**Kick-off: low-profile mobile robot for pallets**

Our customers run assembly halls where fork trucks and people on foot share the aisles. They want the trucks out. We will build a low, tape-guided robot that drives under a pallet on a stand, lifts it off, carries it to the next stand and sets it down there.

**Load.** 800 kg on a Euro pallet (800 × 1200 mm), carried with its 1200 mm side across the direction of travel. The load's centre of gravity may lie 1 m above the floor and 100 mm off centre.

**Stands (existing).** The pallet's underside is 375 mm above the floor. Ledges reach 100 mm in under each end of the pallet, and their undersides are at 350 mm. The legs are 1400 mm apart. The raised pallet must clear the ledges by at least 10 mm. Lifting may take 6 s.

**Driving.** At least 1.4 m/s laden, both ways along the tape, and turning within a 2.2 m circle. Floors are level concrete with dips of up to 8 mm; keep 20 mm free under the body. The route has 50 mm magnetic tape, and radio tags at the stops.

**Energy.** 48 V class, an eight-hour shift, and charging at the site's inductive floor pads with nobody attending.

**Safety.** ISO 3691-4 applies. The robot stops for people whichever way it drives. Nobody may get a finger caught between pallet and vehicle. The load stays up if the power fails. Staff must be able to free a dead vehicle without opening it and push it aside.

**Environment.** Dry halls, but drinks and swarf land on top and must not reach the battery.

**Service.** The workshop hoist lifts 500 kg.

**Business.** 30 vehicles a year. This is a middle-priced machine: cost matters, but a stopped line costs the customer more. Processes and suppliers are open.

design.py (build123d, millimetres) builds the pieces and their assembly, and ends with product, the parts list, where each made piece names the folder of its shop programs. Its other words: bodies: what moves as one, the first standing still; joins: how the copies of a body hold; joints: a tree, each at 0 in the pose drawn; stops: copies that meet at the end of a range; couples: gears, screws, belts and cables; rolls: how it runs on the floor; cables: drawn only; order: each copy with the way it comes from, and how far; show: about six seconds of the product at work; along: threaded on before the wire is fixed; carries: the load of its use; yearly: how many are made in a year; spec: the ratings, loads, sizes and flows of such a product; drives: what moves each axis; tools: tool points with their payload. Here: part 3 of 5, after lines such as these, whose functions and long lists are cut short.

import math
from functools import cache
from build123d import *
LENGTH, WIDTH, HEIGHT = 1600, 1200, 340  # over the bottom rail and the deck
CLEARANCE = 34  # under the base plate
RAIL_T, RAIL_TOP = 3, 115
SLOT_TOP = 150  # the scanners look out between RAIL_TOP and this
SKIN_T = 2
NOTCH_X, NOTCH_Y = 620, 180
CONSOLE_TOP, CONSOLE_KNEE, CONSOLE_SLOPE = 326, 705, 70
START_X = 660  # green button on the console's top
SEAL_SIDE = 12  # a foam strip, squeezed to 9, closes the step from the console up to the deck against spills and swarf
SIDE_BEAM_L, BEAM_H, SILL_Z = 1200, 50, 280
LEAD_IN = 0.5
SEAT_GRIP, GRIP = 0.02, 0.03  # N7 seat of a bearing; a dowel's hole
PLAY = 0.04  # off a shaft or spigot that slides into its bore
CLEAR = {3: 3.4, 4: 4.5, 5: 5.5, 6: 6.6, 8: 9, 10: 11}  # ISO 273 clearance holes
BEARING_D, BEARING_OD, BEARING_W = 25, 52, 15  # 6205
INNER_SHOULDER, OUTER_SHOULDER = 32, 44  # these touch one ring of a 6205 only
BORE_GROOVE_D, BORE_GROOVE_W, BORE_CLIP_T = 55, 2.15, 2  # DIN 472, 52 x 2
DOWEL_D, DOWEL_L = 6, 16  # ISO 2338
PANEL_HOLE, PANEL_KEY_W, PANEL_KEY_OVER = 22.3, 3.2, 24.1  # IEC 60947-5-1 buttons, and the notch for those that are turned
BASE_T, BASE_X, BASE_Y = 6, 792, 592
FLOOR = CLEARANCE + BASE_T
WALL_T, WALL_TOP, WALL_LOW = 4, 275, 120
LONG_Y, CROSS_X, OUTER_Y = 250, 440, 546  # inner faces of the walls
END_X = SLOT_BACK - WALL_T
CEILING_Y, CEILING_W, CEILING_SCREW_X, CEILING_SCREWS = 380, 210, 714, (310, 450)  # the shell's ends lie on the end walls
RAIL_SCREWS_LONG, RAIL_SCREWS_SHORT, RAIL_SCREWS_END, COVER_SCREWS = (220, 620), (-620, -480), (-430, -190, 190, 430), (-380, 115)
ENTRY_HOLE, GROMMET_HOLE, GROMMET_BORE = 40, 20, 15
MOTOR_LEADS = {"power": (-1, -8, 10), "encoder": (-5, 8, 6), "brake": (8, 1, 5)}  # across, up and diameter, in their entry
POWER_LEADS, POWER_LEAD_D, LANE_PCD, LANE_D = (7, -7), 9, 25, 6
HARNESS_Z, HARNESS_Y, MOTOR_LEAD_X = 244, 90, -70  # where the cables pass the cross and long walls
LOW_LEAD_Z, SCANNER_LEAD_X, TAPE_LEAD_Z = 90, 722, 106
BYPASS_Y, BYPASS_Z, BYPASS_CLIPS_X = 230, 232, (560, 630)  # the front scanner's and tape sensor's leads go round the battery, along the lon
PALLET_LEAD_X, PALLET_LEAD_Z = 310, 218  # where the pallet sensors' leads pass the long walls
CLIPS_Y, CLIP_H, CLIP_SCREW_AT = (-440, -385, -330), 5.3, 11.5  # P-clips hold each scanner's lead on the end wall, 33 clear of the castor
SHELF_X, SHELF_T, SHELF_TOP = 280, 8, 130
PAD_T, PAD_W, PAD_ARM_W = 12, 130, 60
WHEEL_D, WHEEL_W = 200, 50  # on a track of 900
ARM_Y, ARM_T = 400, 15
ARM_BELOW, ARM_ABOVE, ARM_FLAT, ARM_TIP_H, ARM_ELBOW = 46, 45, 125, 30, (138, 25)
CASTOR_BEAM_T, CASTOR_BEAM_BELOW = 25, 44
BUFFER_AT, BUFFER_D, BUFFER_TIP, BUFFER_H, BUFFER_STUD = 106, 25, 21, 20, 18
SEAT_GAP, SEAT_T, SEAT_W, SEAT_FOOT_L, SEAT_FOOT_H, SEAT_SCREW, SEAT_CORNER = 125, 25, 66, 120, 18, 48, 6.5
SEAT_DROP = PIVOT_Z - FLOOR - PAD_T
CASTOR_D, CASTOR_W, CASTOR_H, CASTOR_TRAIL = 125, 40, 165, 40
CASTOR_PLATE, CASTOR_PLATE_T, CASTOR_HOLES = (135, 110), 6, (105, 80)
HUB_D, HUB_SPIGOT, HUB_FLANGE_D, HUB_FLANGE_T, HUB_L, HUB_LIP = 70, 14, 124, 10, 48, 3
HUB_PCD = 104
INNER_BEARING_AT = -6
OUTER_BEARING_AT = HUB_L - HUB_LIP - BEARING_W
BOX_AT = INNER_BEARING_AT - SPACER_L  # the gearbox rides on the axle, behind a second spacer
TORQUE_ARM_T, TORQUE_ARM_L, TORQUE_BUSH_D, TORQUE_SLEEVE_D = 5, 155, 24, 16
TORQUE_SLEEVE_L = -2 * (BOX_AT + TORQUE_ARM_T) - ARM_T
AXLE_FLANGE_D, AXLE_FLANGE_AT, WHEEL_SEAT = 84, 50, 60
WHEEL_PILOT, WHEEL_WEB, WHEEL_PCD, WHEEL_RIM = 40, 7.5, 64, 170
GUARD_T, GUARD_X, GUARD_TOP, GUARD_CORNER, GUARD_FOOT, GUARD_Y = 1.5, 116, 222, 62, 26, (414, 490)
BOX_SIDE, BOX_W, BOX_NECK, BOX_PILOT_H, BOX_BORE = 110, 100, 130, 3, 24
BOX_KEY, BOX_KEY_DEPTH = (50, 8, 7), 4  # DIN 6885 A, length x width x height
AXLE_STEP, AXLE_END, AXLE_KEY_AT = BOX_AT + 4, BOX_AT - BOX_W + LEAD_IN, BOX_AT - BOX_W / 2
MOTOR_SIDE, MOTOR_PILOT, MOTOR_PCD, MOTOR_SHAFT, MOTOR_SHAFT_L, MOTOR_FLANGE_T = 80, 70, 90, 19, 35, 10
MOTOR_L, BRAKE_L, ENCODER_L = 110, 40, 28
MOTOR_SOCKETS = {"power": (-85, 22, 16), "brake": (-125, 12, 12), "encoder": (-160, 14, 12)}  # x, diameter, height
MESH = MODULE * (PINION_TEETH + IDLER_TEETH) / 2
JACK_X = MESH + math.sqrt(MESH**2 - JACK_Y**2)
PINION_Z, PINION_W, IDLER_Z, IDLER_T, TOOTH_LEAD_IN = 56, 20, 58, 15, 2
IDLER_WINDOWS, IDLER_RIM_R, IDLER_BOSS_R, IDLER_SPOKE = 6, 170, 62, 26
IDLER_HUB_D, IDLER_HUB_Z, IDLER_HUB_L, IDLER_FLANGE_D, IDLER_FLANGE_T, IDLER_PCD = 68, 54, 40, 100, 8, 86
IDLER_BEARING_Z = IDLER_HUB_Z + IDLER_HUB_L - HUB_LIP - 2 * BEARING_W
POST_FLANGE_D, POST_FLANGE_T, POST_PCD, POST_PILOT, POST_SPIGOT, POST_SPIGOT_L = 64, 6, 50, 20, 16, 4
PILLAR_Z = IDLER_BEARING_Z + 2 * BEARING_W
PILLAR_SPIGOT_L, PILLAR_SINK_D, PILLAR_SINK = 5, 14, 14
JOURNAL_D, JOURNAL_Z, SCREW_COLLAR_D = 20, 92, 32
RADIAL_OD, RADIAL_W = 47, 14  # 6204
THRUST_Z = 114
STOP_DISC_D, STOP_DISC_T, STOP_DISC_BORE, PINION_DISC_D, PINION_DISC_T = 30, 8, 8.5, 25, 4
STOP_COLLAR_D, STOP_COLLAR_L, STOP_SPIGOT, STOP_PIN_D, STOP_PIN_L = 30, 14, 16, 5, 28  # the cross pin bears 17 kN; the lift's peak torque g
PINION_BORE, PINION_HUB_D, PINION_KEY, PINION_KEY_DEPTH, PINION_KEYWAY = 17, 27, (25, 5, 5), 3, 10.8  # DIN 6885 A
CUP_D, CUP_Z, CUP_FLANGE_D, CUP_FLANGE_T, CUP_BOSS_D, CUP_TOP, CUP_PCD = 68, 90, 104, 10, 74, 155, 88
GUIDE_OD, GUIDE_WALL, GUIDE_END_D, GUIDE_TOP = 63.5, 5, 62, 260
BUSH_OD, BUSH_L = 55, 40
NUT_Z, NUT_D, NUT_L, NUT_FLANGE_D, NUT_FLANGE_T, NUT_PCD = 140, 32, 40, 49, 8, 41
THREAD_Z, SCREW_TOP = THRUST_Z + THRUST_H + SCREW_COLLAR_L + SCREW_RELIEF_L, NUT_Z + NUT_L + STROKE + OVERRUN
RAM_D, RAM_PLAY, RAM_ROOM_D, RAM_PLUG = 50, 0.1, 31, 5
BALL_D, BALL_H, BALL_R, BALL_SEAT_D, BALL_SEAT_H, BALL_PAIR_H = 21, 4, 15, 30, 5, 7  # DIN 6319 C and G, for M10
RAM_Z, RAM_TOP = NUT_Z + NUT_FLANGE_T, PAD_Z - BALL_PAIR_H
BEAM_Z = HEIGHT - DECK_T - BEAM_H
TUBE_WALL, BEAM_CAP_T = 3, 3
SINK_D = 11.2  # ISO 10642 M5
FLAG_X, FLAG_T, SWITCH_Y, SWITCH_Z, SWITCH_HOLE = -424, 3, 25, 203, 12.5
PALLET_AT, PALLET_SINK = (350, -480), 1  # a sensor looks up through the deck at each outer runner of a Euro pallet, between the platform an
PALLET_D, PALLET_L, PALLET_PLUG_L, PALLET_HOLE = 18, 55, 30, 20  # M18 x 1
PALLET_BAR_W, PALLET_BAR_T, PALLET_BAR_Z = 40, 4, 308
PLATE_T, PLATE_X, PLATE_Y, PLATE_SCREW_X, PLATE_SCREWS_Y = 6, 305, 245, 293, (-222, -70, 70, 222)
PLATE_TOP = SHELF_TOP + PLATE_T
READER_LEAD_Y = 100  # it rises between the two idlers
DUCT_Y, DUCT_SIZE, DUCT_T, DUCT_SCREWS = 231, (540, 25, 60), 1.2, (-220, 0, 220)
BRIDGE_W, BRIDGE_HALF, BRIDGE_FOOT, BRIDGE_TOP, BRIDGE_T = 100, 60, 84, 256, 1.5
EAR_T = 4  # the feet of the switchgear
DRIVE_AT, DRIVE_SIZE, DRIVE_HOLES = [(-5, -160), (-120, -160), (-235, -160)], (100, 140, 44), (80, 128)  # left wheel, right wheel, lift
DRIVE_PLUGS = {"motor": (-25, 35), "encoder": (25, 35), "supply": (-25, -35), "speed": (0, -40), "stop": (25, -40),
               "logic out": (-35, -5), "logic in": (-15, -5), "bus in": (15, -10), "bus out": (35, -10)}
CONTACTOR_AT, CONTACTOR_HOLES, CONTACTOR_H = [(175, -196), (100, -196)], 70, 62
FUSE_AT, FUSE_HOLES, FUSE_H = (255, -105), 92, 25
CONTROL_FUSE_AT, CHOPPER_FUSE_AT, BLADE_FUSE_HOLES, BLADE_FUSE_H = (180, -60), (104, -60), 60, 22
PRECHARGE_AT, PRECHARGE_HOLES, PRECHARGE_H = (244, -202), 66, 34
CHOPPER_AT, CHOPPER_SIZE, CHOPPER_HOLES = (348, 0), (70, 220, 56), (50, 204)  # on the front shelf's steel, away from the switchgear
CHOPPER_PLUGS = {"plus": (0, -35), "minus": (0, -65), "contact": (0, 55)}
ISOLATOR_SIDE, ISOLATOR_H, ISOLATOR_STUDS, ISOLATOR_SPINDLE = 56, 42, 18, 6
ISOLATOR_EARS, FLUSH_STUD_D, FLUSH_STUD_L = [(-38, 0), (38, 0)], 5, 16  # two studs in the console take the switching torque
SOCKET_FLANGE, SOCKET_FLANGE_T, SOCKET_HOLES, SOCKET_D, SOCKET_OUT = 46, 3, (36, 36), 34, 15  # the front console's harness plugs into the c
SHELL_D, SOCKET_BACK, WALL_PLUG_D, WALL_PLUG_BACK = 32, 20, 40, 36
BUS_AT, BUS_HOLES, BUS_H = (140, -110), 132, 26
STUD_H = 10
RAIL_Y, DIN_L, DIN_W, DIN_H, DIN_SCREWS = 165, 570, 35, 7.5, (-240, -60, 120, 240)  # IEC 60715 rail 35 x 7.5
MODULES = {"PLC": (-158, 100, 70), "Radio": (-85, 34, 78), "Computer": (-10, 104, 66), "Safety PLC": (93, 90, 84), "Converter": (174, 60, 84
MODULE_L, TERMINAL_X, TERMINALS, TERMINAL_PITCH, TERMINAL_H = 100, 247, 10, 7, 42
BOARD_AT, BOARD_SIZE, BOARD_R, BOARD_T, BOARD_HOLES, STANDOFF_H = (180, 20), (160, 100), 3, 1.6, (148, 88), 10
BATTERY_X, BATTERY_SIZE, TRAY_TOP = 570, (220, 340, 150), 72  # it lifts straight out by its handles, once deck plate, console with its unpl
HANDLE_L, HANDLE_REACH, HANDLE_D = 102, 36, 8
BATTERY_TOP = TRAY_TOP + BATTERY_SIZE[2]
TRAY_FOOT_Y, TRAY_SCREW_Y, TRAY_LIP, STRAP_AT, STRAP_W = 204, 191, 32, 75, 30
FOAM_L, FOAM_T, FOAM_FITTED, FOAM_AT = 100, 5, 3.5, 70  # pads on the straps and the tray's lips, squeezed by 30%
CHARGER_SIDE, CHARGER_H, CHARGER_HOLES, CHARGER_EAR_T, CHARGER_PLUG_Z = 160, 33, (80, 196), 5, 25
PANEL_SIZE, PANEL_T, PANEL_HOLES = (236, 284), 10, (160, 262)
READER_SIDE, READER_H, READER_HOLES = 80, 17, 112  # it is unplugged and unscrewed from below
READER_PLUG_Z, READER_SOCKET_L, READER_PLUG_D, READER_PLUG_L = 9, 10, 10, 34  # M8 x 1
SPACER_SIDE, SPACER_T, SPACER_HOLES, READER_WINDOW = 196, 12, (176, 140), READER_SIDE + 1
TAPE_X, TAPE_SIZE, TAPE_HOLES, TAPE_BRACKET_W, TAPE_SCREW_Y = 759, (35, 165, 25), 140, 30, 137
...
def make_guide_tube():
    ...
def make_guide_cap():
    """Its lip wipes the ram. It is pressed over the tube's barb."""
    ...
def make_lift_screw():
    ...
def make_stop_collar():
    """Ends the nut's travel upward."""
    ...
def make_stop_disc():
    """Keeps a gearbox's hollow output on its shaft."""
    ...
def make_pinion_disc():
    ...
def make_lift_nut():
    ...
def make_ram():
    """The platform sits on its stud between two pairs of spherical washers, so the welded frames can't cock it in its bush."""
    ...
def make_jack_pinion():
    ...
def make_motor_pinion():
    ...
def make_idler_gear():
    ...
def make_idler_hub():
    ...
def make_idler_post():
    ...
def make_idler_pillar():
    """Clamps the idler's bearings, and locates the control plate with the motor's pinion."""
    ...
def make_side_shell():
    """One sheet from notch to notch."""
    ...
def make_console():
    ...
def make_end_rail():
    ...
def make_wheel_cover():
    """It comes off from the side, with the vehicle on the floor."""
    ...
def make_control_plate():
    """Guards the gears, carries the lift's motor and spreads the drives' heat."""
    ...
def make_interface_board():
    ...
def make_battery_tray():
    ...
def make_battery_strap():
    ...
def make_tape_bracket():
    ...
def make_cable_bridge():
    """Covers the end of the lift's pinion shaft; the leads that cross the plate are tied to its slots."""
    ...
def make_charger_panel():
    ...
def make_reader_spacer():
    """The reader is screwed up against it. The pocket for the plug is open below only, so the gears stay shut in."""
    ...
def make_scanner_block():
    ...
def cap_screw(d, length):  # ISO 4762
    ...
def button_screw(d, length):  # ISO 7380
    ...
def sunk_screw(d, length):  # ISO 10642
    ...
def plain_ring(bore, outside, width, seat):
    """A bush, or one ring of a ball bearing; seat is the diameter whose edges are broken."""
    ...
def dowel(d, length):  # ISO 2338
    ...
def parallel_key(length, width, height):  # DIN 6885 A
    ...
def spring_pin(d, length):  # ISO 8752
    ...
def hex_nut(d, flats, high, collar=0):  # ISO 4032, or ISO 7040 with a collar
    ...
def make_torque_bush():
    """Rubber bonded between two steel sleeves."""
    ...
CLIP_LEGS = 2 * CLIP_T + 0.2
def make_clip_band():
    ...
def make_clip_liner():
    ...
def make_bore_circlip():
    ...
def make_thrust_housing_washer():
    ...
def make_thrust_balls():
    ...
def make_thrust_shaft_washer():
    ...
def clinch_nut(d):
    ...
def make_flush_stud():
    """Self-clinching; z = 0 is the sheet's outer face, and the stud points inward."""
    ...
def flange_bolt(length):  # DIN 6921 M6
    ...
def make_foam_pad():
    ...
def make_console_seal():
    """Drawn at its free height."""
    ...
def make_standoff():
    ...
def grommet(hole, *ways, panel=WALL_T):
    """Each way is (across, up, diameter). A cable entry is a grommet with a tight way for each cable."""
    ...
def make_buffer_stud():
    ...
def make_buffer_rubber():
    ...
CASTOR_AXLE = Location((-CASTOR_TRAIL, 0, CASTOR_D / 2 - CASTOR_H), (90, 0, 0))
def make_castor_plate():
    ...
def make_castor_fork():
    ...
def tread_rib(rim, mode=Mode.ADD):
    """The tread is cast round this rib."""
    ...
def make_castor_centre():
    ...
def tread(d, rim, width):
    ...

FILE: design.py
def make_wheel_centre():
    """From the wheel's middle plane, with its web on the outer side."""
    with BuildPart() as centre:
        rod(WHEEL_RIM, -WHEEL_W / 2, WHEEL_W / 2)
        tread_rib(WHEEL_RIM)
        rod(WHEEL_RIM - 14, -WHEEL_W / 2, WHEEL_W / 2 - WHEEL_WEB, CUT)
        rod(WHEEL_PILOT, 0, WHEEL_W, CUT)
        chamfer(rims(centre, (WHEEL_PILOT, WHEEL_W / 2 - WHEEL_WEB)), LEAD_IN)
        with Locations(*ring(WHEEL_PCD, 6, 30)):
            rod(CLEAR[8], 0, WHEEL_W, CUT)
    return centre.part


BOX_INPUT = Location((0, 0, -BOX_W / 2), (0, -90, 0))  # Z runs from the output's axis toward the motor


def make_gearbox_case():
    """The mounting face is z = 0; the motor lies toward -X."""
    with BuildPart() as case:
        with BuildSketch():
            RectangleRounded(BOX_SIDE, BOX_SIDE, 12)
        extrude(amount=-BOX_W)
        rod(HUB_D - PLAY, 0, BOX_PILOT_H)
        with Locations(BOX_INPUT):
            rod(84, BOX_SIDE / 2, BOX_NECK - 25)  # planetary stage
            block((-44, 44), (-44, 44), (BOX_NECK - 25, BOX_NECK))
            rod(MOTOR_PILOT, BOX_NECK - 4, BOX_NECK, CUT)
            rod(50, 82, BOX_NECK, CUT)
            rod(20.2, 0, BOX_NECK, CUT)
            with Locations(*ring(MOTOR_PCD, 4)):
                rod(6, BOX_NECK - 16, BOX_NECK, CUT)
        rod(82, 12 - BOX_W, -12, CUT)
        rod(40.2, -BOX_W, 0, CUT)
        rod(OUTER_SHOULDER, 0, BOX_PILOT_H, CUT)
        with Locations(*ring(HUB_PCD, 4)):
            rod(8, -19, 0, CUT)
    return case.part


def make_gearbox_output():
    with BuildPart() as output:
        rod(40, -BOX_W, 0)
        with Locations((0, 0, 13 - BOX_W / 2)):
            Cone(34, 39, 6, align=ON_BASE)  # crown wheel
        rod(78, 19 - BOX_W / 2, -12.1)
        rod(60, 12.1 - BOX_W, 22 - BOX_W)
        rod(BOX_BORE, -BOX_W, 0, CUT)
        block((0, BOX_BORE / 2 + 3.3), (-BOX_KEY[1] / 2, BOX_KEY[1] / 2), (-BOX_W, 0), CUT)
    return output.part


def make_gearbox_input():
    """On the motor's axis, from its flange toward +X."""
    with BuildPart() as shaft:
        with Locations(Rot(0, 90, 0)):
            rod(34, 5, 47.9)  # coupling
            rod(20, 47.9, 92)
            with Locations((0, 0, 92)):
                Cone(13.4, 10.5, 12, align=ON_BASE)  # bevel pinion
            rod(MOTOR_SHAFT, 0, MOTOR_SHAFT_L + 2, CUT)
        block((0, MOTOR_SHAFT_L + 2), (-3, 3), (0, MOTOR_SHAFT / 2 + 2.8), CUT)
    return shaft.part


def motor_section(x0, x1, socket):
    """A length of the motor's body, with its corners cut back for the flange screws, and its socket."""
    with BuildSketch(Plane.YZ.offset(x0)) as section:
        Rectangle(MOTOR_SIDE, MOTOR_SIDE)
        chamfer(section.vertices(), 25.5)
    extrude(section.sketch, amount=x1 - x0)
    x, d, high = MOTOR_SOCKETS[socket]
    with Locations((x, 0, MOTOR_SIDE / 2)):
        rod(d, 0, high)
        rod(d + 3, high - 6, high - 1)


def make_motor_case():
    with BuildPart() as case:
        with BuildSketch(Plane.YZ):
            RectangleRounded(MOTOR_SIDE, MOTOR_SIDE, 6)
            holes(CLEAR[6], ring(MOTOR_PCD, 4))
        extrude(amount=-MOTOR_FLANGE_T)
        motor_section(-MOTOR_L, -MOTOR_FLANGE_T, "power")
        with Locations(Rot(0, 90, 0)):
            rod(MOTOR_PILOT - PLAY, 0, 3)
            rod(42, 12 - MOTOR_L, -18, CUT)
            rod(MOTOR_SHAFT + 0.2, -MOTOR_L, 3, CUT)
    return case.part


def make_motor_brake():
    with BuildPart() as brake:
        motor_section(-MOTOR_L - BRAKE_L, -MOTOR_L, "brake")
        with Locations(Rot(0, 90, 0)):
            rod(MOTOR_SHAFT + 1, -MOTOR_L - BRAKE_L, -MOTOR_L, CUT)
            rod(60, -MOTOR_L - 14, -MOTOR_L - 6, CUT)
    return brake.part


def make_motor_encoder():
    front = -MOTOR_L - BRAKE_L
    with BuildPart() as encoder:
        motor_section(front - ENCODER_L, front, "encoder")
        with Locations(Rot(0, 90, 0)):
            rod(46, front - 18, front, CUT)
    return encoder.part


def make_motor_rotor():
    back = -MOTOR_L - BRAKE_L
    with BuildPart() as rotor:
        with Locations(Rot(0, 90, 0)):
            rod(MOTOR_SHAFT - PLAY / 2, back - 10, MOTOR_SHAFT_L)
            rod(41, 12.1 - MOTOR_L, -18.1)  # magnets
            rod(58, -MOTOR_L - 13.7, -MOTOR_L - 6.3)  # brake disc
            rod(40, back - 12, back - 10)  # code disc
        block((8, MOTOR_SHAFT_L - 2), (-3, 3), (0, MOTOR_SHAFT / 2 + 2.5))  # key
    return rotor.part


# ================================================================ bought electrics
PLUG_H = 8


def foot_plate(size, places):
    with BuildSketch() as foot:
        RectangleRounded(*size, 4)
        holes(CLEAR[4], places)
    extrude(foot.sketch, amount=EAR_T)


def studs(places, z):
    """Terminal studs with their nuts and lugs."""
    with Locations(*places):
        rod(14, z, z + 6)
        rod(9, z + 6, z + STUD_H)


def make_servo_drive():
    w, l, h = DRIVE_SIZE
    with BuildPart() as drive:
        foot_plate((w, l), grid(*DRIVE_HOLES))
        with BuildSketch(Plane.XY.offset(EAR_T)):
            RectangleRounded(w, l - 28, 4)
        extrude(amount=h - EAR_T)
        with Locations(*[(x, y, h) for x, y in DRIVE_PLUGS.values()]):
            Box(17, 17, PLUG_H, align=ON_BASE)
        with Locations(*[(s * w / 2, y, h / 2 + 2) for s in SIDES for y in range(-40, 41, 10)]):
            Box(6, 4, h - 16, mode=CUT)  # cooling ribs
    return drive.part


def make_contactor():
    with BuildPart() as contactor:
        foot_plate((44, CONTACTOR_HOLES + 12), [(0, s * CONTACTOR_HOLES / 2) for s in SIDES])
        rod(56, 0, CONTACTOR_H)
        fillet(rims(contactor, (56, CONTACTOR_H)), 3)
        studs([(0, s * 15) for s in SIDES], CONTACTOR_H)
        with Locations((-19, 0, CONTACTOR_H)):
            Box(8, 10, STUD_H, align=ON_BASE)  # coil plug
    return contactor.part


def make_main_fuse():
    with BuildPart() as holder:
        foot_plate((36, FUSE_HOLES + 12), [(0, s * FUSE_HOLES / 2) for s in SIDES])
        block((-16, 16), (-38, 38), (0, FUSE_H))
        block((-10, 10), (-14, 14), (FUSE_H, FUSE_H + 9))
        studs([(0, s * 25) for s in SIDES], FUSE_H)
    return holder.part


def blade_fuse():
    with BuildPart() as holder:
        foot_plate((BLADE_FUSE_HOLES + 12, 22), [(s * BLADE_FUSE_HOLES / 2, 0) for s in SIDES])
        block((-24, 24), (-11, 11), (0, BLADE_FUSE_H))
        block((-6, 6), (-6, 6), (BLADE_FUSE_H, BLADE_FUSE_H + 8))
        studs([(s * 15, 0) for s in SIDES], BLADE_FUSE_H)
    return holder.part


def make_precharge_unit():
    with BuildPart() as precharge:
        foot_plate((PRECHARGE_HOLES + 12, 44), [(s * PRECHARGE_HOLES / 2, 0) for s in SIDES])
        block((-26, 26), (-28, 28), (0, PRECHARGE_H))
        studs([(12, s * 16) for s in SIDES], PRECHARGE_H)
        with Locations((-16, 0, PRECHARGE_H)):
            Box(8, 10, STUD_H, align=ON_BASE)  # coil plug
        with Locations((-14, -18, PRECHARGE_H)):
            Box(18, 6, 7, align=ON_BASE)  # its own fuse
    return precharge.part


def make_brake_chopper():
    w, l, h = CHOPPER_SIZE
    with BuildPart() as chopper:
        foot_plate((w, l), grid(*CHOPPER_HOLES))
        Box(w, l - 32, h, align=ON_BASE)
        studs([CHOPPER_PLUGS["plus"], CHOPPER_PLUGS["minus"]], h)
        with Locations((*CHOPPER_PLUGS["contact"], h)):
            Box(10, 14, STUD_H, align=ON_BASE)
        with Locations(*[(s * w / 2, y, h / 2 + EAR_T) for s in SIDES for y in range(-84, 85, 12)]):
            Box(28, 6, h, mode=CUT)  # cooling ribs
    return chopper.part


BUS_STUDS = {name: (x, y) for x, pair in zip((48, 24, 0, -24, -48), ("in", "chopper", "left", "right", "lift")) for name, y in ((pair + " +", -12), (pair + " -", 12))}


def make_distribution_block():
    with BuildPart() as bus:
        foot_plate((BUS_HOLES + 12, 44), [(s * BUS_HOLES / 2, 0) for s in SIDES])
        block((-58, 58), (-22, 22), (0, BUS_H))
        block((-58, 58), (-1.5, 1.5), (BUS_H, BUS_H + STUD_H))  # wall between the poles
        studs(BUS_STUDS.values(), BUS_H)
    return bus.part


def make_din_rail():
    with BuildPart() as rail:
        with BuildSketch(Plane.YZ):
            left = [(-DIN_W / 2, DIN_H - 1), (-13.5, DIN_H - 1), (-13.5, 0)]
            add(sheet_section(left + [(-y, z) for y, z in reversed(left)], 1))
        extrude(amount=DIN_L / 2, both=True)
        with Locations(*[(x, 0) for x in DIN_SCREWS]):
            rod(CLEAR[5], 0, 1, CUT)
    return rail.part

def make_cable_duct():
    length, width, high = DUCT_SIZE
    with BuildPart() as duct:
        Box(length, width, high, align=ON_BASE)
        block((-length / 2, length / 2), (DUCT_T - width / 2, width / 2 - DUCT_T), (DUCT_T, high), CUT)
        with Locations((0, 0, 15)):
            with GridLocations(20, 0, length // 20 - 1, 1):
                Box(8, width, high, align=ON_BASE, mode=CUT)
        with Locations(*[(x, 0) for x in DUCT_SCREWS]):
            rod(CLEAR[4], 0, DUCT_T, CUT)
    return duct.part


def rail_clip(width):
    """The foot of a rail module, whose back lies on z = 0."""
    block((-width / 2, width / 2), (-DIN_W / 2 - 1.5, DIN_W / 2 + 1.5), (-3.5, 0))
    block((-width / 2, width / 2), (-DIN_W / 2, DIN_W / 2), (-1, 0), CUT)
    block((-width / 2, width / 2), (0.6 - DIN_W / 2, DIN_W / 2 - 0.6), (-3.5, -1), CUT)


def rail_module(name):
    _, width, high = MODULES[name]
    with BuildPart() as module:
        Box(width, MODULE_L, high, align=ON_BASE)
        chamfer(module.edges().filter_by(Axis.X).group_by(Axis.Z)[-1], 3)
        rail_clip(width)
        for s in SIDES:
            block((3 - width / 2, width / 2 - 3), (s * 28, s * 42), (high, high + 4))  # plug-in terminals
            with Locations(*[(x, s * MODULE_L / 2, high / 2) for x in range(-width // 2 + 9, width // 2 - 8, 8)]):
                Box(3, 3, high - 30, mode=CUT)  # vents
    return module.part


def make_terminal_row():
    width = TERMINALS * TERMINAL_PITCH
    with BuildPart() as row:
        Box(width, 56, TERMINAL_H, align=ON_BASE)
        chamfer(row.edges().filter_by(Axis.X).group_by(Axis.Z)[-1], 5)
        rail_clip(width)
        with Locations((0, 0, TERMINAL_H)):
            with GridLocations(TERMINAL_PITCH, 0, TERMINALS - 1, 1):
                Box(0.8, 56, 6, mode=CUT)
    return row.part


BATTERY_PLUGS = {"power": (0, -105), "charge": (0, -BUTTON_PITCH / 2), "data": (-25, 105)}
HANDLE_Y = BATTERY_SIZE[1] / 2 - 9


def battery_handle():
    """Folded down on the battery's lid, toward -Y."""
    x = HANDLE_L / 2
    with BuildPart() as handle:
        with BuildLine() as bail:
            FilletPolyline((-x, 0), (-x, -HANDLE_REACH), (x, -HANDLE_REACH), (x, 0), radius=10)
        with BuildSketch(Plane((-x, 0, 0), z_dir=(0, -1, 0))):
            Circle(HANDLE_D / 2)
        sweep(path=bail.line)
        with GridLocations(HANDLE_L, 0, 2, 1):
            Box(14, 10, HANDLE_D + 4)  # hinges
    return handle.part


def make_battery():
    l, w, h = BATTERY_SIZE
    top, handle = HARNESS_Z + 10 - TRAY_TOP, battery_handle()
    with BuildPart() as battery:
        Box(l, w, h, align=ON_BASE)
        fillet(battery.edges(), 4)
        for (x, y), wide in zip(BATTERY_PLUGS.values(), (28, 26, 14)):
            block((x - 25, x + 25), (y - wide / 2, y + wide / 2), (h, top))
        with Locations(*[end * Pos(0, HANDLE_Y, h + HANDLE_D / 2 + 1) for end in BOTH_ENDS]):
            add(handle)
    return battery.part


def make_charger():
    with BuildPart() as charger:
        with BuildSketch():
            RectangleRounded(CHARGER_SIDE, CHARGER_SIDE, 10)
        extrude(amount=CHARGER_H)
        with BuildSketch(Plane.XY.offset(BASE_T + PANEL_T)):
            RectangleRounded(CHARGER_HOLES[0] + 20, CHARGER_HOLES[1] + 12, 5)
            holes(CLEAR[5], grid(*CHARGER_HOLES))
        extrude(amount=CHARGER_EAR_T)
        with Locations(Location((CHARGER_SIDE / 2, BATTERY_PLUGS["charge"][1], CHARGER_PLUG_Z), (0, 90, 0))):
            rod(14, 0, 14)
    return charger.part


READER_SOCKET = Location((0, READER_SIDE / 2, READER_PLUG_Z), (-90, 0, 0))


def make_tag_reader():
    with BuildPart() as reader:
        with BuildSketch():
            RectangleRounded(READER_SIDE, READER_SIDE, 4)
        extrude(amount=READER_H)
        with BuildSketch():
            RectangleRounded(READER_HOLES + 20, 24, 5)
        extrude(amount=BASE_T)
        with Locations(*[Pos(s * READER_HOLES / 2, 0) * UPSIDE_DOWN for s in SIDES]):
            CounterSinkHole(CLEAR[5] / 2, SINK_D / 2, BASE_T, counter_sink_angle=90)
        with Locations(READER_SOCKET):
            rod(8, 0, READER_SOCKET_L)
    return reader.part


def make_reader_plug():
    """z = 0 is the reader's side."""
    with BuildPart() as plug:
        rod(READER_PLUG_D, 2, READER_SOCKET_L + 2)  # coupling nut
        rod(READER_PLUG_D - 1, READER_SOCKET_L + 2, READER_PLUG_L)
        rod(8, 0, READER_SOCKET_L, CUT)
    return plug.part


def make_tape_sensor():
    with BuildPart() as sensor:
        Box(*TAPE_SIZE, align=ON_BASE)
        fillet(sensor.edges().filter_by(Axis.Z), 3)
        with GridLocations(0, TAPE_HOLES, 1, 2):
            rod(4, TAPE_SIZE[2] - 10, TAPE_SIZE[2], CUT)
        with Locations((0, TAPE_LEAD_Y)):
            rod(12, TAPE_SIZE[2], TAPE_SIZE[2] + 8)
    return sensor.part


def make_scanner_body():
    """It looks toward +X, and 135 degrees to each side."""
    with BuildPart() as body:
        with BuildSketch():
            Circle(SCANNER_SIDE / 2)
            window((-SCANNER_SIDE / 2, 0), (-SCANNER_SIDE / 2, SCANNER_SIDE / 2), 3, Mode.ADD)
        extrude(amount=RAIL_TOP - SCANNER_Z)
        with BuildSketch():
            with Locations((SCANNER_EARS[0][0], 0)):
                SlotCenterToCenter(2 * SCANNER_EARS[1][1], 16, rotation=90)
            holes(CLEAR[5], SCANNER_EARS)
        extrude(amount=6)
        with Locations(Location((-SCANNER_SIDE / 2, 0, LOW_LEAD_Z - SCANNER_Z), (0, -90, 0))):
            rod(14, 0, 8)
    return body.part


def make_scanner_head():
    foot, top = RAIL_TOP - SCANNER_Z, SLOT_TOP - SCANNER_Z
    with BuildPart() as head:
        with Locations((0, 0, foot)):
            Cone(28, 34, top - foot, align=ON_BASE)
        rod(70, top, top + 10)
        fillet(rims(head, (70, top + 10)), 3)
    return head.part


def make_lift_switch():
    """M12 x 1 inductive switch; z = 0 is the wall's inner face."""
    with BuildPart() as switch:
        rod(12, -36, CROSS_X + FLAG_X - 2)
        rod(9, -44, -36)
    return switch.part


def make_switch_nut():
    with BuildPart() as nut:
        with BuildSketch():
            RegularPolygon(8.5, 6, major_radius=False)
            Circle(6, mode=CUT)
        extrude(amount=4)
    return nut.part


def make_pallet_sensor():
    """It looks up from z = 0."""
    with BuildPart() as sensor:
        rod(PALLET_D, -PALLET_L, 0)
        chamfer(rims(sensor, (PALLET_D, 0)), LEAD_IN)
        rod(15, -PALLET_L - PALLET_PLUG_L, -PALLET_L)  # M12 socket with its plug
    return sensor.part


def make_wall_socket():
    """It is screwed behind the cross wall, whose inner face is z = 0, and stops short of the battery's way out."""
    with BuildPart() as socket:
        with BuildSketch():
            RectangleRounded(SOCKET_FLANGE, SOCKET_FLANGE, 4)
            holes(CLEAR[4], grid(*SOCKET_HOLES))
        extrude(amount=-SOCKET_FLANGE_T)
        rod(SHELL_D, -SOCKET_BACK, 0)
        rod(ENTRY_HOLE - 0.5, 0, WALL_T)
        rod(SOCKET_D, 0, SOCKET_OUT)
        chamfer(rims(socket, (SOCKET_D, SOCKET_OUT), (ENTRY_HOLE - 0.5, WALL_T)), LEAD_IN)
    return socket.part


def make_wall_plug():
    with BuildPart() as plug:
        rod(WALL_PLUG_D, WALL_T + 2, SOCKET_OUT + 9)  # coupling ring
        with Locations(*ring(WALL_PLUG_D + 2, 12)):
            rod(4, 0, WALL_PLUG_BACK, CUT)
        rod(SHELL_D, SOCKET_OUT, WALL_PLUG_BACK)
        rod(SOCKET_D + 0.1, 0, SOCKET_OUT, CUT)
    return plug.part


# 22 mm panel fittings; the panel's front is z = 0
def make_button_bezel():
    with BuildPart() as bezel:
        rod(29.5, 0, 11)
        chamfer(rims(bezel, (29.5, 11)), 2)
        rod(22, -16, 0)
        rod(22.6, 6, 11, CUT)
    return bezel.part


def make_key_bezel():
    """Its lug lies in the panel's notch."""
    with BuildPart() as bezel:
        add(make_button_bezel())
        block((0, PANEL_KEY_OVER - PANEL_HOLE / 2 - 0.2), (0.1 - PANEL_KEY_W / 2, PANEL_KEY_W / 2 - 0.1), (0.2 - SKIN_T, 0))
    return bezel.part


def make_button_cap():
    with BuildPart() as cap:
        rod(22.5, 6, 11)
        fillet(rims(cap, (22.5, 11)), 0.8)
    return cap.part


def make_stop_head():
    with BuildPart() as head:
        rod(40, 20, 39)
        fillet(rims(head, (40, 39)), 9)
        rod(22.5, 6, 20)
    return head.part


def make_key_lock():
    with BuildPart() as lock:
        rod(22.5, 6, 12)
        with BuildSketch(Plane.XZ):
            window((-4, 4), (10, 24), 1, Mode.ADD)
            window((-12, 12), (20, 40), 7, Mode.ADD)
            holes(5, [(0, 35)])
        extrude(amount=1, both=True)
    return lock.part


def make_horn():
    with BuildPart() as horn:
        rod(29.5, 0, 13)
        chamfer(rims(horn, (29.5, 13)), 2)
        rod(22, -16, 0)
        rod(19, -BUTTON_DEPTH, -16)
        with Locations((0, 0), *ring(13, 6)):
            rod(3, 9, 13, CUT)
    return horn.part


def make_isolator():
    """It is bolted behind the panel by two ears, with its terminals to the back."""
    with BuildPart() as isolator:
        with BuildSketch(Plane.XY.offset(-SKIN_T)):
            RectangleRounded(ISOLATOR_SIDE, ISOLATOR_SIDE, 6)
        extrude(amount=SKIN_T - ISOLATOR_H)
        with BuildSketch(Plane.XY.offset(-SKIN_T)):
            SlotCenterToCenter(math.dist(*ISOLATOR_EARS), 18)
            holes(CLEAR[FLUSH_STUD_D], ISOLATOR_EARS)
        extrude(amount=-EAR_T)
        rod(22, -SKIN_T, 10)
        Box(ISOLATOR_SPINDLE, ISOLATOR_SPINDLE, 20, align=ON_BASE)
        with GridLocations(0, 2 * ISOLATOR_STUDS, 1, 2):
            rod(18, -ISOLATOR_H - STUD_H, -ISOLATOR_H)  # boots over the studs
    return isolator.part


def make_isolator_handle():
    with BuildPart() as handle:
        rod(48, 6, 14)
        rod(22.2, 6, 10, CUT)
        with BuildSketch(Plane.XZ):
            window((-23, 23), (11, 32), 3, Mode.ADD)
            holes(7, [(13, 23)])  # for a padlock
        extrude(amount=5, both=True)
        Box(ISOLATOR_SPINDLE - GRIP, ISOLATOR_SPINDLE - GRIP, 21, align=ON_BASE, mode=CUT)  # it is pushed on to the square spindle
    return handle.part


def panel_body(d, high, edge):
    """A round fitting's head and its threaded neck."""
    with BuildPart() as body:
        rod(d, 0, high)
        fillet(rims(body, (d, high)), edge)
        rod(22, -16, 0)
    return body.part


def make_antenna():
    return panel_body(46, 14, 6)


def make_blanking_plug():
    return panel_body(29.5, 3, 1)


def make_rescue_socket():
    with BuildPart() as socket:
        add(panel_body(29.5, 8, 1))
        rod(16, 2, 8, CUT)
        with Locations(*ring(7, 2)):
            rod(2, 2, 7)
    return socket.part


def make_light_strip():
    with BuildPart() as light:
        Box(*LIGHT_SIZE, align=ON_BASE)
        fillet(light.edges().group_by(Axis.Z)[-1], 3)
        with GridLocations(0, LIGHT_HOLES, 1, 2):
            rod(4, 0, 7.5, CUT)
        with Locations((0, LIGHT_LEAD_Y)):
            rod(8, -6, 0)  # its lead's sleeve
    return light.part


def make_button_nut():
    with BuildPart() as nut:
        with BuildSketch(Plane.XY.offset(-SKIN_T)):
            Circle(14.3)
            holes(2.4, ring(29, 12))
            Circle(11, mode=CUT)
        extrude(amount=-5)
    return nut.part


def make_contact_block():
    with BuildPart() as contacts:
        block((-17, 17), (-15, 15), (-20, -12))
        block((-19, 19), (-10, 10), (-BUTTON_DEPTH, -20))
        rod(22, -16, -12, CUT)
    return contacts.part


# ================================================================ assembly
def copies(piece, places):
    return [place * piece for place in places]


def on(frames, points=((0, 0),), z=0, turn=Location()):
    """The same points, at height z, on each of the frames."""
    return [frame * Pos(x, y, z) * turn for frame in frames for x, y in points]


VEHICLE = [Location()]
KEY_UP = Location(Plane((0, 0, 0), (0, 0, 1), (1, 0, 0)))  # a key that lies along Z on the +X side of its shaft
ACROSS_X, ACROSS_Y = Rot(0, 90, 0), Rot(90, 0, 0)
PIVOT_BEARINGS = SEATS
WHEEL_BEARINGS = [axle * Pos(0, 0, z) for axle in AXLES for z in (OUTER_BEARING_AT, INNER_BEARING_AT)]
IDLER_BEARINGS = [idler * Pos(0, 0, IDLER_BEARING_Z + z) for idler in IDLERS for z in (BEARING_W, 0)]
IDLER_POSTS = [end * Pos(MESH, 0, FLOOR) for end in BOTH_ENDS]
WHEELS = on(AXLES, z=WHEEL_SEAT + WHEEL_WEB - WHEEL_W / 2)
BUFFERS = [plane * Location((s * BUFFER_AT, -below, 0), (-90, 0, 0)) for plane, below in zip(ARM_PLANES, (ARM_BELOW, ARM_BELOW, CASTOR_BEAM_BELOW)) for s in SIDES]
TORQUE_BUSHES = on(AXLES, [(TORQUE_ARM_L, 0)], -ARM_T / 2)
SHAFT_ENDS = on(GEARBOXES, z=-BOX_W, turn=UPSIDE_DOWN)
BALL_PAIRS = [jack * pair for jack in JACKS for pair in (Pos(0, 0, RAM_TOP), Pos(0, 0, BEAM_Z + TUBE_WALL + BALL_PAIR_H) * UPSIDE_DOWN)]  # under and over the platform
CLIPS = [end * Pos(END_X, 0, 0) * seat for end in BOTH_ENDS for seat in CLIP_SEATS] + BYPASS_CLIPS
WALL_SOCKETS = CONSOLE_SOCKET, POWER_SOCKET = on(VEHICLE, [(CROSS_X, s * HARNESS_Y) for s in SIDES], HARNESS_Z, ACROSS_X)
PALLET_BARS, PALLET_SENSORS = (on(BOTH_ENDS, [PALLET_AT], z) for z in (PALLET_BAR_Z, HEIGHT - PALLET_SINK))
COVER_SEATS = [end * fixing for end in BOTH_ENDS for fixing in COVER_FIXINGS]
SLOPES = [end * ON_SLOPE for end in BOTH_ENDS]
(ISOLATOR, KEY_SWITCH), (HORN, RELEASE_SWITCH), RESET_BUTTONS, (BLANKING_PLUG, RESCUE_SOCKET), STOP_BUTTONS = (on(SLOPES, [(BUTTON_DOWN, k * BUTTON_PITCH)]) for k in range(-2, 3))
ANTENNAS, LIGHTS = on(SLOPES, [(ANTENNA_DOWN, 0)]), on(SLOPES, [(LIGHT_DOWN, 0)])
START_BUTTONS = on(BOTH_ENDS, [(START_X, 0)], CONSOLE_TOP, Rot(0, 0, 90))
CONSOLE_FIXINGS = [end * Location((x, s * NOTCH_Y, z), (-90 * s, 0, 0)) for end in BOTH_ENDS for s in SIDES for x, z in CONSOLE_SCREWS]
SWITCHES = [Location((-CROSS_X, s * SWITCH_Y, SWITCH_Z)) * ACROSS_X for s in SIDES]
STRAP_PADS = [pad for s in SIDES for pad in (Pos(0, s * FOAM_AT, FOAM_FITTED), Location((0, s * (BATTERY_SIZE[1] / 2 + FOAM_FITTED), -FOAM_AT), (-90 * s, 0, 0)))]
LIP_PADS = [Location((BATTERY_X + s * (BATTERY_SIZE[0] / 2 + FOAM_FITTED), t * FOAM_AT, TRAY_TOP + TRAY_LIP - STRAP_W / 2), (0, 90 * s, 0)) for s in SIDES for t in SIDES]
MODULE_Z, BOARD_Z = PLATE_TOP + DIN_H, PLATE_TOP + STANDOFF_H
MODULE_AT = {name: Pos(x, RAIL_Y, MODULE_Z) for name, (x, _, _) in MODULES.items()}
INNER_RING, OUTER_RING = (BEARING_D, 33.6, BEARING_W, BEARING_D), (34, BEARING_OD, BEARING_W, BEARING_OD)

if __name__ == "__main__":
    assembly = Compound(children=[
        Pos(0, 0, CLEARANCE) * make_base_plate(),  # Base plate-1
        *copies(make_long_wall(), [Pos(0, s * (LONG_Y + WALL_T / 2), 0) for s in SIDES]),  # Long wall
        *copies(make_cross_wall(), on(BOTH_ENDS, [(CROSS_X, 0)])),  # Cross wall
        *copies(make_end_wall(), on(BOTH_ENDS, [(END_X, 0)])),  # End wall
        *copies(make_outer_wall(), on(BOTH_ENDS, [(0, -OUTER_Y)])),  # Outer wall
        *copies(make_jack_shelf(), on(BOTH_ENDS, [(JACK_X, 0)], SHELF_TOP)),  # Jack shelf
        *copies(make_seat_pad(), SEAT_PADS[:2]),  # Seat pad
        SEAT_PADS[2] * make_beam_pad(),  # Beam pad-1
        *copies(make_lifting_lug(), LUGS),  # Lifting lug
        *copies(make_cover_bracket(), on(BOTH_ENDS, [(x, 0) for x in COVER_SCREWS])),  # Cover bracket
        *copies(dowel(DOWEL_D, DOWEL_L), [seat * Location((0, -SEAT_DROP - DOWEL_L / 2, SEAT_T / 2), (-90, 0, 0)) for seat in SEATS]),  # Seat dowel
        *copies(clinch_nut(6), on(BOTH_ENDS, SILL_SCREWS, SILL_Z - SKIN_T - WALL_T, UPSIDE_DOWN)),  # Frame nut
        *copies(clinch_nut(6), on(BOTH_ENDS, [(CEILING_SCREW_X, s * y) for s in SIDES for y in CEILING_SCREWS], SLOT_TOP - WALL_T, UPSIDE_DOWN)),  # Frame nut
        *copies(grommet(ENTRY_HOLE, *MOTOR_LEADS.values()), on(VEHICLE, [(MOTOR_LEAD_X, s * (LONG_Y + WALL_T / 2)) for s in SIDES], HARNESS_Z, ACROSS_Y)),  # Motor cable entry
        Location(Plane.YZ.offset(-CROSS_X - WALL_T / 2)) * Pos(HARNESS_Y, HARNESS_Z) * grommet(ENTRY_HOLE, *[(*lane, LANE_D) for lane in LANES]),  # Signal cable entry-1
        CONSOLE_SOCKET * make_wall_socket(),  # Console socket-1
        CONSOLE_SOCKET * make_wall_plug(),  # Console plug-1
        POWER_SOCKET * make_wall_socket(),  # Power socket-1
        POWER_SOCKET * make_wall_plug(),  # Power plug-1
        *copies(cap_screw(4, 8), on(WALL_SOCKETS, grid(*SOCKET_HOLES), -SOCKET_FLANGE_T, UPSIDE_DOWN)),  # Socket screw
        *copies(grommet(GROMMET_HOLE, (0, 0, GROMMET_BORE)), on(BOTH_ENDS, [(SCANNER_LEAD_X, -LONG_Y - WALL_T / 2)], LOW_LEAD_Z, ACROSS_Y)),  # Small grommet
        *copies(grommet(GROMMET_HOLE, (0, 0, GROMMET_BORE)), on(BOTH_ENDS, [(END_X + WALL_T / 2, TAPE_LEAD_Y)], TAPE_LEAD_Z, ACROSS_X)),  # Small grommet
        *copies(grommet(GROMMET_HOLE, (0, 0, GROMMET_BORE)), on(BOTH_ENDS, [(PALLET_LEAD_X, -LONG_Y - WALL_T / 2)], PALLET_LEAD_Z, ACROSS_Y)),  # Small grommet
        *copies(grommet(GROMMET_HOLE, (0, 0, GROMMET_BORE)), on(VEHICLE, [(CROSS_X + WALL_T / 2, s * BYPASS_Y) for s in SIDES], BYPASS_Z, ACROSS_X)),  # Small grommet
        *copies(make_clip_band(), CLIPS),  # Clip band
        *copies(make_clip_liner(), CLIPS),  # Clip liner
        *copies(button_screw(5, 8), on(CLIPS, [(CLIP_SCREW_AT, 0)], CLIP_LEGS)),  # Clip screw

        *copies(make_rocker_arm(), PIVOTS[:2]),  # Rocker arm
        ARM_PLANES[2] * make_castor_beam(),  # Castor beam-1
        *copies(make_pivot_shaft(), PIVOTS),  # Pivot shaft
        *copies(make_castor_pad(), CASTOR_PLATES),  # Castor pad
        *copies(make_pivot_seat(), SEATS),  # Pivot seat
        *copies(plain_ring(*OUTER_RING), PIVOT_BEARINGS),  # Pivot bearing outer ring
        *copies(plain_ring(*INNER_RING), PIVOT_BEARINGS),  # Pivot bearing inner ring
        *copies(cap_screw(10, 30), on(SEAT_PADS, SEAT_SCREWS, PAD_T + SEAT_FOOT_H)),  # Seat screw
        *copies(make_buffer_stud(), BUFFERS),  # Buffer stud
        *copies(make_buffer_rubber(), BUFFERS),  # Buffer rubber
        *copies(make_castor_plate(), CASTOR_PLATES),  # Castor plate
        *copies(make_castor_fork(), CASTORS),  # Castor fork
        *copies(make_castor_centre(), on(CASTORS, turn=CASTOR_AXLE)),  # Castor centre
        *copies(tread(CASTOR_D, CASTOR_D - 20, CASTOR_W), on(CASTORS, turn=CASTOR_AXLE)),  # Castor tread
        *copies(cap_screw(10, 16), on(CASTOR_PLATES, grid(*CASTOR_HOLES), -CASTOR_PLATE_T, UPSIDE_DOWN)),  # Castor screw

        *copies(make_wheel_housing(), AXLES),  # Wheel housing
        *copies(plain_ring(*OUTER_RING), WHEEL_BEARINGS),  # Wheel bearing outer ring
        *copies(plain_ring(*INNER_RING), WHEEL_BEARINGS),  # Wheel bearing inner ring
        *copies(make_bearing_spacer(), [axle * Pos(0, 0, z) for axle in AXLES for z in (INNER_BEARING_AT + BEARING_W, BOX_AT)]),  # Bearing spacer
        *copies(make_bore_circlip(), on(AXLES, z=INNER_BEARING_AT - BORE_CLIP_T)),  # Housing circlip
        *copies(make_wheel_axle(), AXLES),  # Wheel axle
        *copies(parallel_key(*BOX_KEY), on(AXLES, [(BOX_BORE / 2 - BOX_KEY_DEPTH, 0)], AXLE_KEY_AT, KEY_UP)),  # Gearbox key
        *copies(cap_screw(8, 20), on(AXLES, ring(HUB_PCD, 4), HUB_FLANGE_T)),  # Housing screw
        *copies(make_torque_arm(), GEARBOXES[:2]),  # Torque arm
        *copies(button_screw(8, 16), on(GEARBOXES[:2], ring(HUB_PCD, 4), TORQUE_ARM_T)),  # Torque arm screw
        *copies(make_torque_bush(), TORQUE_BUSHES),  # Torque bush
        *copies(cap_screw(10, 50), on(GEARBOXES[:2], [(TORQUE_ARM_L, 0)], turn=UPSIDE_DOWN)),  # Torque bolt
        *copies(hex_nut(10, 16, 8.4, 3), on(TORQUE_BUSHES, z=TORQUE_SLEEVE_L / 2)),  # Torque nut
        *copies(make_wheel_centre(), WHEELS),  # Wheel centre
        *copies(tread(WHEEL_D, WHEEL_RIM, WHEEL_W), WHEELS),  # Wheel tread
        *copies(cap_screw(8, 16), on(AXLES, ring(WHEEL_PCD, 6, 30), WHEEL_SEAT + WHEEL_WEB)),  # Wheel screw
        *copies(make_wheel_guard(), on(VEHICLE, GUARDS, FLOOR)),  # Wheel guard
        *copies(button_screw(5, 8), on(on(VEHICLE, GUARDS), GUARD_SCREWS, FLOOR + GUARD_T)),  # Guard screw
        *copies(make_gearbox_case(), GEARBOXES),  # Gearbox case
        *copies(make_gearbox_output(), GEARBOXES),  # Gearbox output
        *copies(make_gearbox_input(), MOTORS),  # Gearbox input
        *copies(make_motor_case(), MOTORS),  # Motor case
        *copies(make_motor_brake(), MOTORS),  # Motor brake
        *copies(make_motor_encoder(), MOTORS),  # Motor encoder
        *copies(make_motor_rotor(), MOTORS),  # Motor rotor
        *copies(cap_screw(6, 20), on([motor * Rot(0, -90, 0) for motor in MOTORS], ring(MOTOR_PCD, 4), MOTOR_FLANGE_T)),  # Motor screw

        *copies(make_idler_post(), IDLER_POSTS),  # Idler post
        *copies(cap_screw(6, 12), on(IDLER_POSTS, ring(POST_PCD, 4), POST_FLANGE_T)),  # Post screw
        *copies(make_idler_gear(), on(IDLERS, z=IDLER_Z)),  # Idler gear
        *copies(make_idler_hub(), on(IDLERS, z=IDLER_HUB_Z)),  # Idler hub
        *copies(cap_screw(6, 20), on(IDLERS, ring(IDLER_PCD, IDLER_WINDOWS, 0), IDLER_Z + IDLER_T + IDLER_FLANGE_T)),  # Idler screw
        *copies(plain_ring(*OUTER_RING), IDLER_BEARINGS),  # Idler bearing outer ring
        *copies(plain_ring(*INNER_RING), IDLER_BEARINGS),  # Idler bearing inner ring
        *copies(make_bore_circlip(), on(IDLERS, z=IDLER_BEARING_Z - BORE_CLIP_T)),  # Idler circlip
        *copies(make_idler_pillar(), on(IDLER_POSTS, z=PILLAR_Z - FLOOR)),  # Idler pillar
        *copies(cap_screw(8, 40), on(IDLER_POSTS, z=SHELF_TOP + PILLAR_SPIGOT_L - PILLAR_SINK - FLOOR)),  # Pillar screw
        *copies(make_jack_cup(), JACKS),  # Jack cup
        *copies(plain_ring(29, RADIAL_OD, RADIAL_W, RADIAL_OD), on(JACKS, z=JOURNAL_Z)),  # Jack bearing outer ring
        *copies(plain_ring(JOURNAL_D, 28.6, RADIAL_W, JOURNAL_D), on(JACKS, z=JOURNAL_Z)),  # Jack bearing inner ring
        *copies(make_thrust_housing_washer(), on(JACKS, z=THRUST_Z)),  # Thrust housing washer
        *copies(make_thrust_balls(), on(JACKS, z=THRUST_Z)),  # Thrust balls
        *copies(make_thrust_shaft_washer(), on(JACKS, z=THRUST_Z)),  # Thrust shaft washer
        *copies(make_lift_screw(), LIFT_SCREWS),  # Lift screw
        *copies(make_lift_nut(), on(JACKS, z=NUT_Z)),  # Lift nut
        *copies(make_stop_collar(), on(LIFT_SCREWS, z=SCREW_TOP)),  # Stop collar
        *copies(spring_pin(STOP_PIN_D, STOP_PIN_L), on(LIFT_SCREWS, [(0, -STOP_PIN_L / 2)], SCREW_TOP + STOP_COLLAR_L / 2, ACROSS_Y)),  # Stop pin
        *copies(make_ram(), on(JACKS, z=RAM_Z)),  # Ram
        *copies(cap_screw(4, 16), on(JACKS, ring(NUT_PCD, 4), NUT_Z, UPSIDE_DOWN)),  # Nut screw
        *copies(parallel_key(*PINION_KEY), on(LIFT_SCREWS, [(PINION_BORE / 2 - PINION_KEY_DEPTH, 0)], (PINION_Z + 1 + JOURNAL_Z) / 2, KEY_UP)),  # Pinion key
        *copies(make_jack_pinion(), on(LIFT_SCREWS, z=PINION_Z)),  # Jack pinion
        *copies(make_pinion_disc(), on(JACKS, z=PINION_Z - PINION_DISC_T)),  # Pinion disc

        *copies(cap_screw(6, 16), on(JACKS, z=PINION_Z - PINION_DISC_T, turn=UPSIDE_DOWN)),  # Pinion screw
        *copies(make_guide_tube(), JACKS),  # Guide tube
        *copies(plain_ring(RAM_D, BUSH_OD, BUSH_L, BUSH_OD), on(JACKS, z=GUIDE_TOP - BUSH_L)),  # Guide bush
        *copies(make_guide_cap(), on(JACKS, z=GUIDE_TOP)),  # Guide cap
        *copies(cap_screw(6, 20), on(JACKS, ring(CUP_PCD, 4), SHELF_TOP + CUP_FLANGE_T)),  # Jack screw
        Pos(0, 0, PINION_Z) * make_motor_pinion(),  # Motor pinion-1
        Pos(BOX_BORE / 2 - BOX_KEY_DEPTH, 0, PLATE_TOP + BOX_W / 2) * KEY_UP * parallel_key(*BOX_KEY),  # Gearbox key-3
        *copies(make_stop_disc(), SHAFT_ENDS),  # Stop disc
        *copies(cap_screw(8, 20), on(SHAFT_ENDS, z=STOP_DISC_T)),  # Stop screw
        *copies(cap_screw(8, 20), on(VEHICLE, ring(HUB_PCD, 4), SHELF_TOP, UPSIDE_DOWN)),  # Gearbox screw

        Pos(0, 0, SHELF_TOP) * make_control_plate(),  # Control plate-1
        *copies(cap_screw(6, 16), on(VEHICLE, PLATE_SCREWS, PLATE_TOP)),  # Plate screw
        *copies(make_servo_drive(), on(VEHICLE, DRIVE_AT, PLATE_TOP)),  # Servo drive
        *copies(make_contactor(), on(VEHICLE, CONTACTOR_AT, PLATE_TOP)),  # Contactor
        Pos(*FUSE_AT, PLATE_TOP) * make_main_fuse(),  # Main fuse-1
        Pos(*CONTROL_FUSE_AT, PLATE_TOP) * blade_fuse(),  # Control fuse-1
        Pos(*CHOPPER_FUSE_AT, PLATE_TOP) * blade_fuse(),  # Chopper fuse-1
        Pos(*PRECHARGE_AT, PLATE_TOP) * make_precharge_unit(),  # Precharge unit-1
        Pos(*CHOPPER_AT, SHELF_TOP) * make_brake_chopper(),  # Brake chopper-1
        *copies(cap_screw(4, 10), on(VEHICLE, CHOPPER_SCREWS, SHELF_TOP + EAR_T)),  # Chopper screw
        Pos(*BUS_AT, PLATE_TOP) * make_distribution_block(),  # Distribution block-1
        *copies(cap_screw(4, 10), on(VEHICLE, SWITCHGEAR_SCREWS, PLATE_TOP + EAR_T)),  # Switchgear screw
        Pos(0, RAIL_Y, PLATE_TOP) * make_din_rail(),  # DIN rail-1
        *copies(button_screw(5, 8), on(VEHICLE, [(x, RAIL_Y) for x in DIN_SCREWS], PLATE_TOP + 1)),  # DIN rail screw
        MODULE_AT["PLC"] * rail_module("PLC"),  # PLC-1
        MODULE_AT["Radio"] * rail_module("Radio"),  # Radio-1
        MODULE_AT["Computer"] * rail_module("Computer"),  # Computer-1
        MODULE_AT["Safety PLC"] * rail_module("Safety PLC"),  # Safety PLC-1
        MODULE_AT["Converter"] * rail_module("Converter"),  # Converter-1
        *copies(make_terminal_row(), on(VEHICLE, [(s * TERMINAL_X, RAIL_Y) for s in SIDES], MODULE_Z)),  # Terminal row
        *copies(make_standoff(), on(VEHICLE, STANDOFFS, PLATE_TOP)),  # Standoff
        Pos(*BOARD_AT, BOARD_Z) * make_interface_board(),  # Interface board-1
        *copies(cap_screw(3, 6), on(VEHICLE, STANDOFFS, BOARD_Z + BOARD_T)),  # Board screw
        Pos(0, DUCT_Y, PLATE_TOP) * make_cable_duct(),  # Cable duct-1
        Pos(0, 0, PLATE_TOP) * make_cable_bridge(),  # Cable bridge-1
        *copies(cap_screw(4, 8), on(VEHICLE, [(x, DUCT_Y) for x in DUCT_SCREWS], PLATE_TOP + DUCT_T) + on(VEHICLE, BRIDGE_SCREWS, PLATE_TOP + BRIDGE_T)),  # Duct screw
        Pos(0, READER_LEAD_Y, SHELF_TOP + PLATE_T / 2) * grommet(GROMMET_HOLE, (0, 0, LANE_D), panel=PLATE_T),  # Plate grommet-1

        Pos(0, 0, FLOOR) * make_reader_spacer(),  # Reader spacer-1
        Pos(0, 0, CLEARANCE) * make_tag_reader(),  # Tag reader-1
        Pos(0, 0, CLEARANCE) * READER_SOCKET * make_reader_plug(),  # Reader plug-1
        *copies(sunk_screw(5, 16), on(BOTH_ENDS, [(READER_HOLES / 2, 0)], CLEARANCE, UPSIDE_DOWN)),  # Reader screw
        *copies(button_screw(4, 16), on(VEHICLE, grid(*SPACER_HOLES), FLOOR + SPACER_T)),  # Spacer screw
        Pos(BATTERY_X, 0, FLOOR) * make_charger_panel(),  # Charger panel-1
        *copies(cap_screw(5, 16), on([Pos(BATTERY_X, 0)], grid(*PANEL_HOLES), FLOOR + PANEL_T)),  # Panel screw
        Pos(BATTERY_X, 0, CLEARANCE) * make_charger(),  # Charger-1
        *copies(cap_screw(5, 16), on([Pos(BATTERY_X, 0)], grid(*CHARGER_HOLES), FLOOR + PANEL_T + CHARGER_EAR_T)),  # Charger screw
        Pos(BATTERY_X, 0, FLOOR) * make_battery_tray(),  # Battery tray-1
        Pos(BATTERY_X, 0, TRAY_TOP) * make_battery(),  # Battery-1
        *copies(make_battery_strap(), [Pos(BATTERY_X + s * STRAP_AT, 0, FLOOR + SKIN_T) for s in SIDES]),  # Battery strap
        *copies(make_foam_pad(), [Pos(BATTERY_X + s * STRAP_AT, 0, BATTERY_TOP) * pad for s in SIDES for pad in STRAP_PADS] + LIP_PADS),  # Foam pad
        *copies(cap_screw(6, 10), on([Pos(BATTERY_X, 0)], TRAY_SCREWS, FLOOR + 2 * SKIN_T)),  # Strap screw
        *copies(make_tape_bracket(), on(BOTH_ENDS, [(TAPE_X, 0)], FLOOR)),  # Tape bracket
        *copies(make_tape_sensor(), on(BOTH_ENDS, [(TAPE_X, 0)], CLEARANCE)),  # Tape sensor
        *copies(cap_screw(4, 8), on(BOTH_ENDS, [(TAPE_X, s * TAPE_HOLES / 2) for s in SIDES], CLEARANCE + TAPE_SIZE[2] + SKIN_T)),  # Sensor screw
        *copies(button_screw(5, 8), on(BOTH_ENDS, [(TAPE_X, s * TAPE_SCREW_Y) for s in SIDES], FLOOR + SKIN_T)),  # Bracket screw
        *copies(dowel(5, 12), on(SCANNERS, BLOCK_DOWELS, -BASE_T)),  # Scanner dowel
        *copies(make_scanner_block(), SCANNERS),  # Scanner block
        *copies(cap_screw(6, 20), on(SCANNERS, BLOCK_SCREWS, SCANNER_Z - FLOOR - BLOCK_SINK)),  # Block screw
        *copies(make_scanner_body(), on(SCANNERS, z=SCANNER_Z - FLOOR)),  # Scanner body
        *copies(make_scanner_head(), on(SCANNERS, z=SCANNER_Z - FLOOR)),  # Scanner head
        *copies(cap_screw(5, 16), on(SCANNERS, SCANNER_EARS, SCANNER_Z - FLOOR + 6)),  # Scanner screw
        *copies(make_lift_switch(), SWITCHES),  # Lift switch
        *copies(make_switch_nut(), on(SWITCHES, z=-WALL_T - 4) + SWITCHES),  # Switch nut

        *copies(make_end_rail(), BOTH_ENDS),  # End rail
        *copies(make_wheel_cover(), BOTH_ENDS),  # Wheel cover
        *copies(flange_bolt(10), on(BOTH_ENDS, END_RAIL_SCREWS, FLOOR + RAIL_T)),  # Rail screw
        *copies(clinch_nut(5), on(COVER_SEATS, z=-2 * RAIL_T, turn=UPSIDE_DOWN)),  # Cover nut
        *copies(sunk_screw(5, 10), COVER_SEATS),  # Cover screw
        *copies(make_side_shell(), BOTH_ENDS),  # Side shell
        *copies(flange_bolt(10), on(BOTH_ENDS, SHELL_END_SCREWS, SLOT_TOP + SKIN_T)),  # Shell screw
        *copies(flange_bolt(16), on(BOTH_ENDS, SILL_SCREWS, BEAM_Z)),  # Sill screw
        *copies(make_console(), BOTH_ENDS),  # Console
        *copies(clinch_nut(5), on(CONSOLE_FIXINGS, z=-SKIN_T, turn=UPSIDE_DOWN)),  # Clinch nut
        *copies(button_screw(5, 8), on(CONSOLE_FIXINGS, z=SKIN_T)),  # Console screw
        *copies(make_console_seal(), on(BOTH_ENDS, [(NOTCH_X - SEAL_SIDE / 2, 0)], CONSOLE_TOP)),  # Console seal
        *copies(make_flush_stud(), on(SLOPES, shifted(ISOLATOR_AT, ISOLATOR_EARS), turn=UPSIDE_DOWN)),  # Console stud
        *copies(make_button_bezel(), STOP_BUTTONS),  # Stop button bezel
        *copies(make_stop_head(), STOP_BUTTONS),  # Stop button head
        *copies(make_button_nut(), STOP_BUTTONS),  # Stop button nut
        *copies(make_contact_block(), STOP_BUTTONS),  # Stop button contacts
        *copies(make_button_bezel(), START_BUTTONS + RESET_BUTTONS),  # Push button bezel
        *copies(make_button_cap(), START_BUTTONS),  # Start button cap
        *copies(make_button_cap(), RESET_BUTTONS),  # Reset button cap
        *copies(make_button_nut(), START_BUTTONS + RESET_BUTTONS),  # Push button nut
        *copies(make_contact_block(), START_BUTTONS + RESET_BUTTONS),  # Push button contacts
        KEY_SWITCH * make_key_bezel(),  # Key switch bezel-1
        KEY_SWITCH * make_key_lock(),  # Key switch lock-1
        KEY_SWITCH * make_button_nut(),  # Key switch nut-1
        KEY_SWITCH * make_contact_block(),  # Key switch contacts-1
        HORN * make_horn(),  # Horn-1
        HORN * make_button_nut(),  # Horn nut-1
        RELEASE_SWITCH * make_key_bezel(),  # Release switch bezel-1
        RELEASE_SWITCH * make_key_lock(),  # Release switch lock-1
        RELEASE_SWITCH * make_button_nut(),  # Release switch nut-1
        RELEASE_SWITCH * make_contact_block(),  # Release switch contacts-1
        RESCUE_SOCKET * make_rescue_socket(),  # Rescue socket-1
        RESCUE_SOCKET * make_button_nut(),  # Rescue socket nut-1
        BLANKING_PLUG * make_blanking_plug(),  # Blanking plug-1
        BLANKING_PLUG * make_button_nut(),  # Blanking plug nut-1
        ISOLATOR * make_isolator(),  # Isolator-1
        ISOLATOR * Pos(0, 0, SKIN_T + 5) * make_button_nut(),  # Isolator nut-1
        ISOLATOR * make_isolator_handle(),  # Isolator handle-1
        *copies(hex_nut(FLUSH_STUD_D, 8, 4.7, 1.5), on([ISOLATOR], ISOLATOR_EARS, -SKIN_T - EAR_T, UPSIDE_DOWN)),  # Stud nut
        *copies(make_antenna(), ANTENNAS),  # Antenna
        *copies(make_button_nut(), ANTENNAS),  # Antenna nut
        *copies(make_light_strip(), LIGHTS),  # Light strip
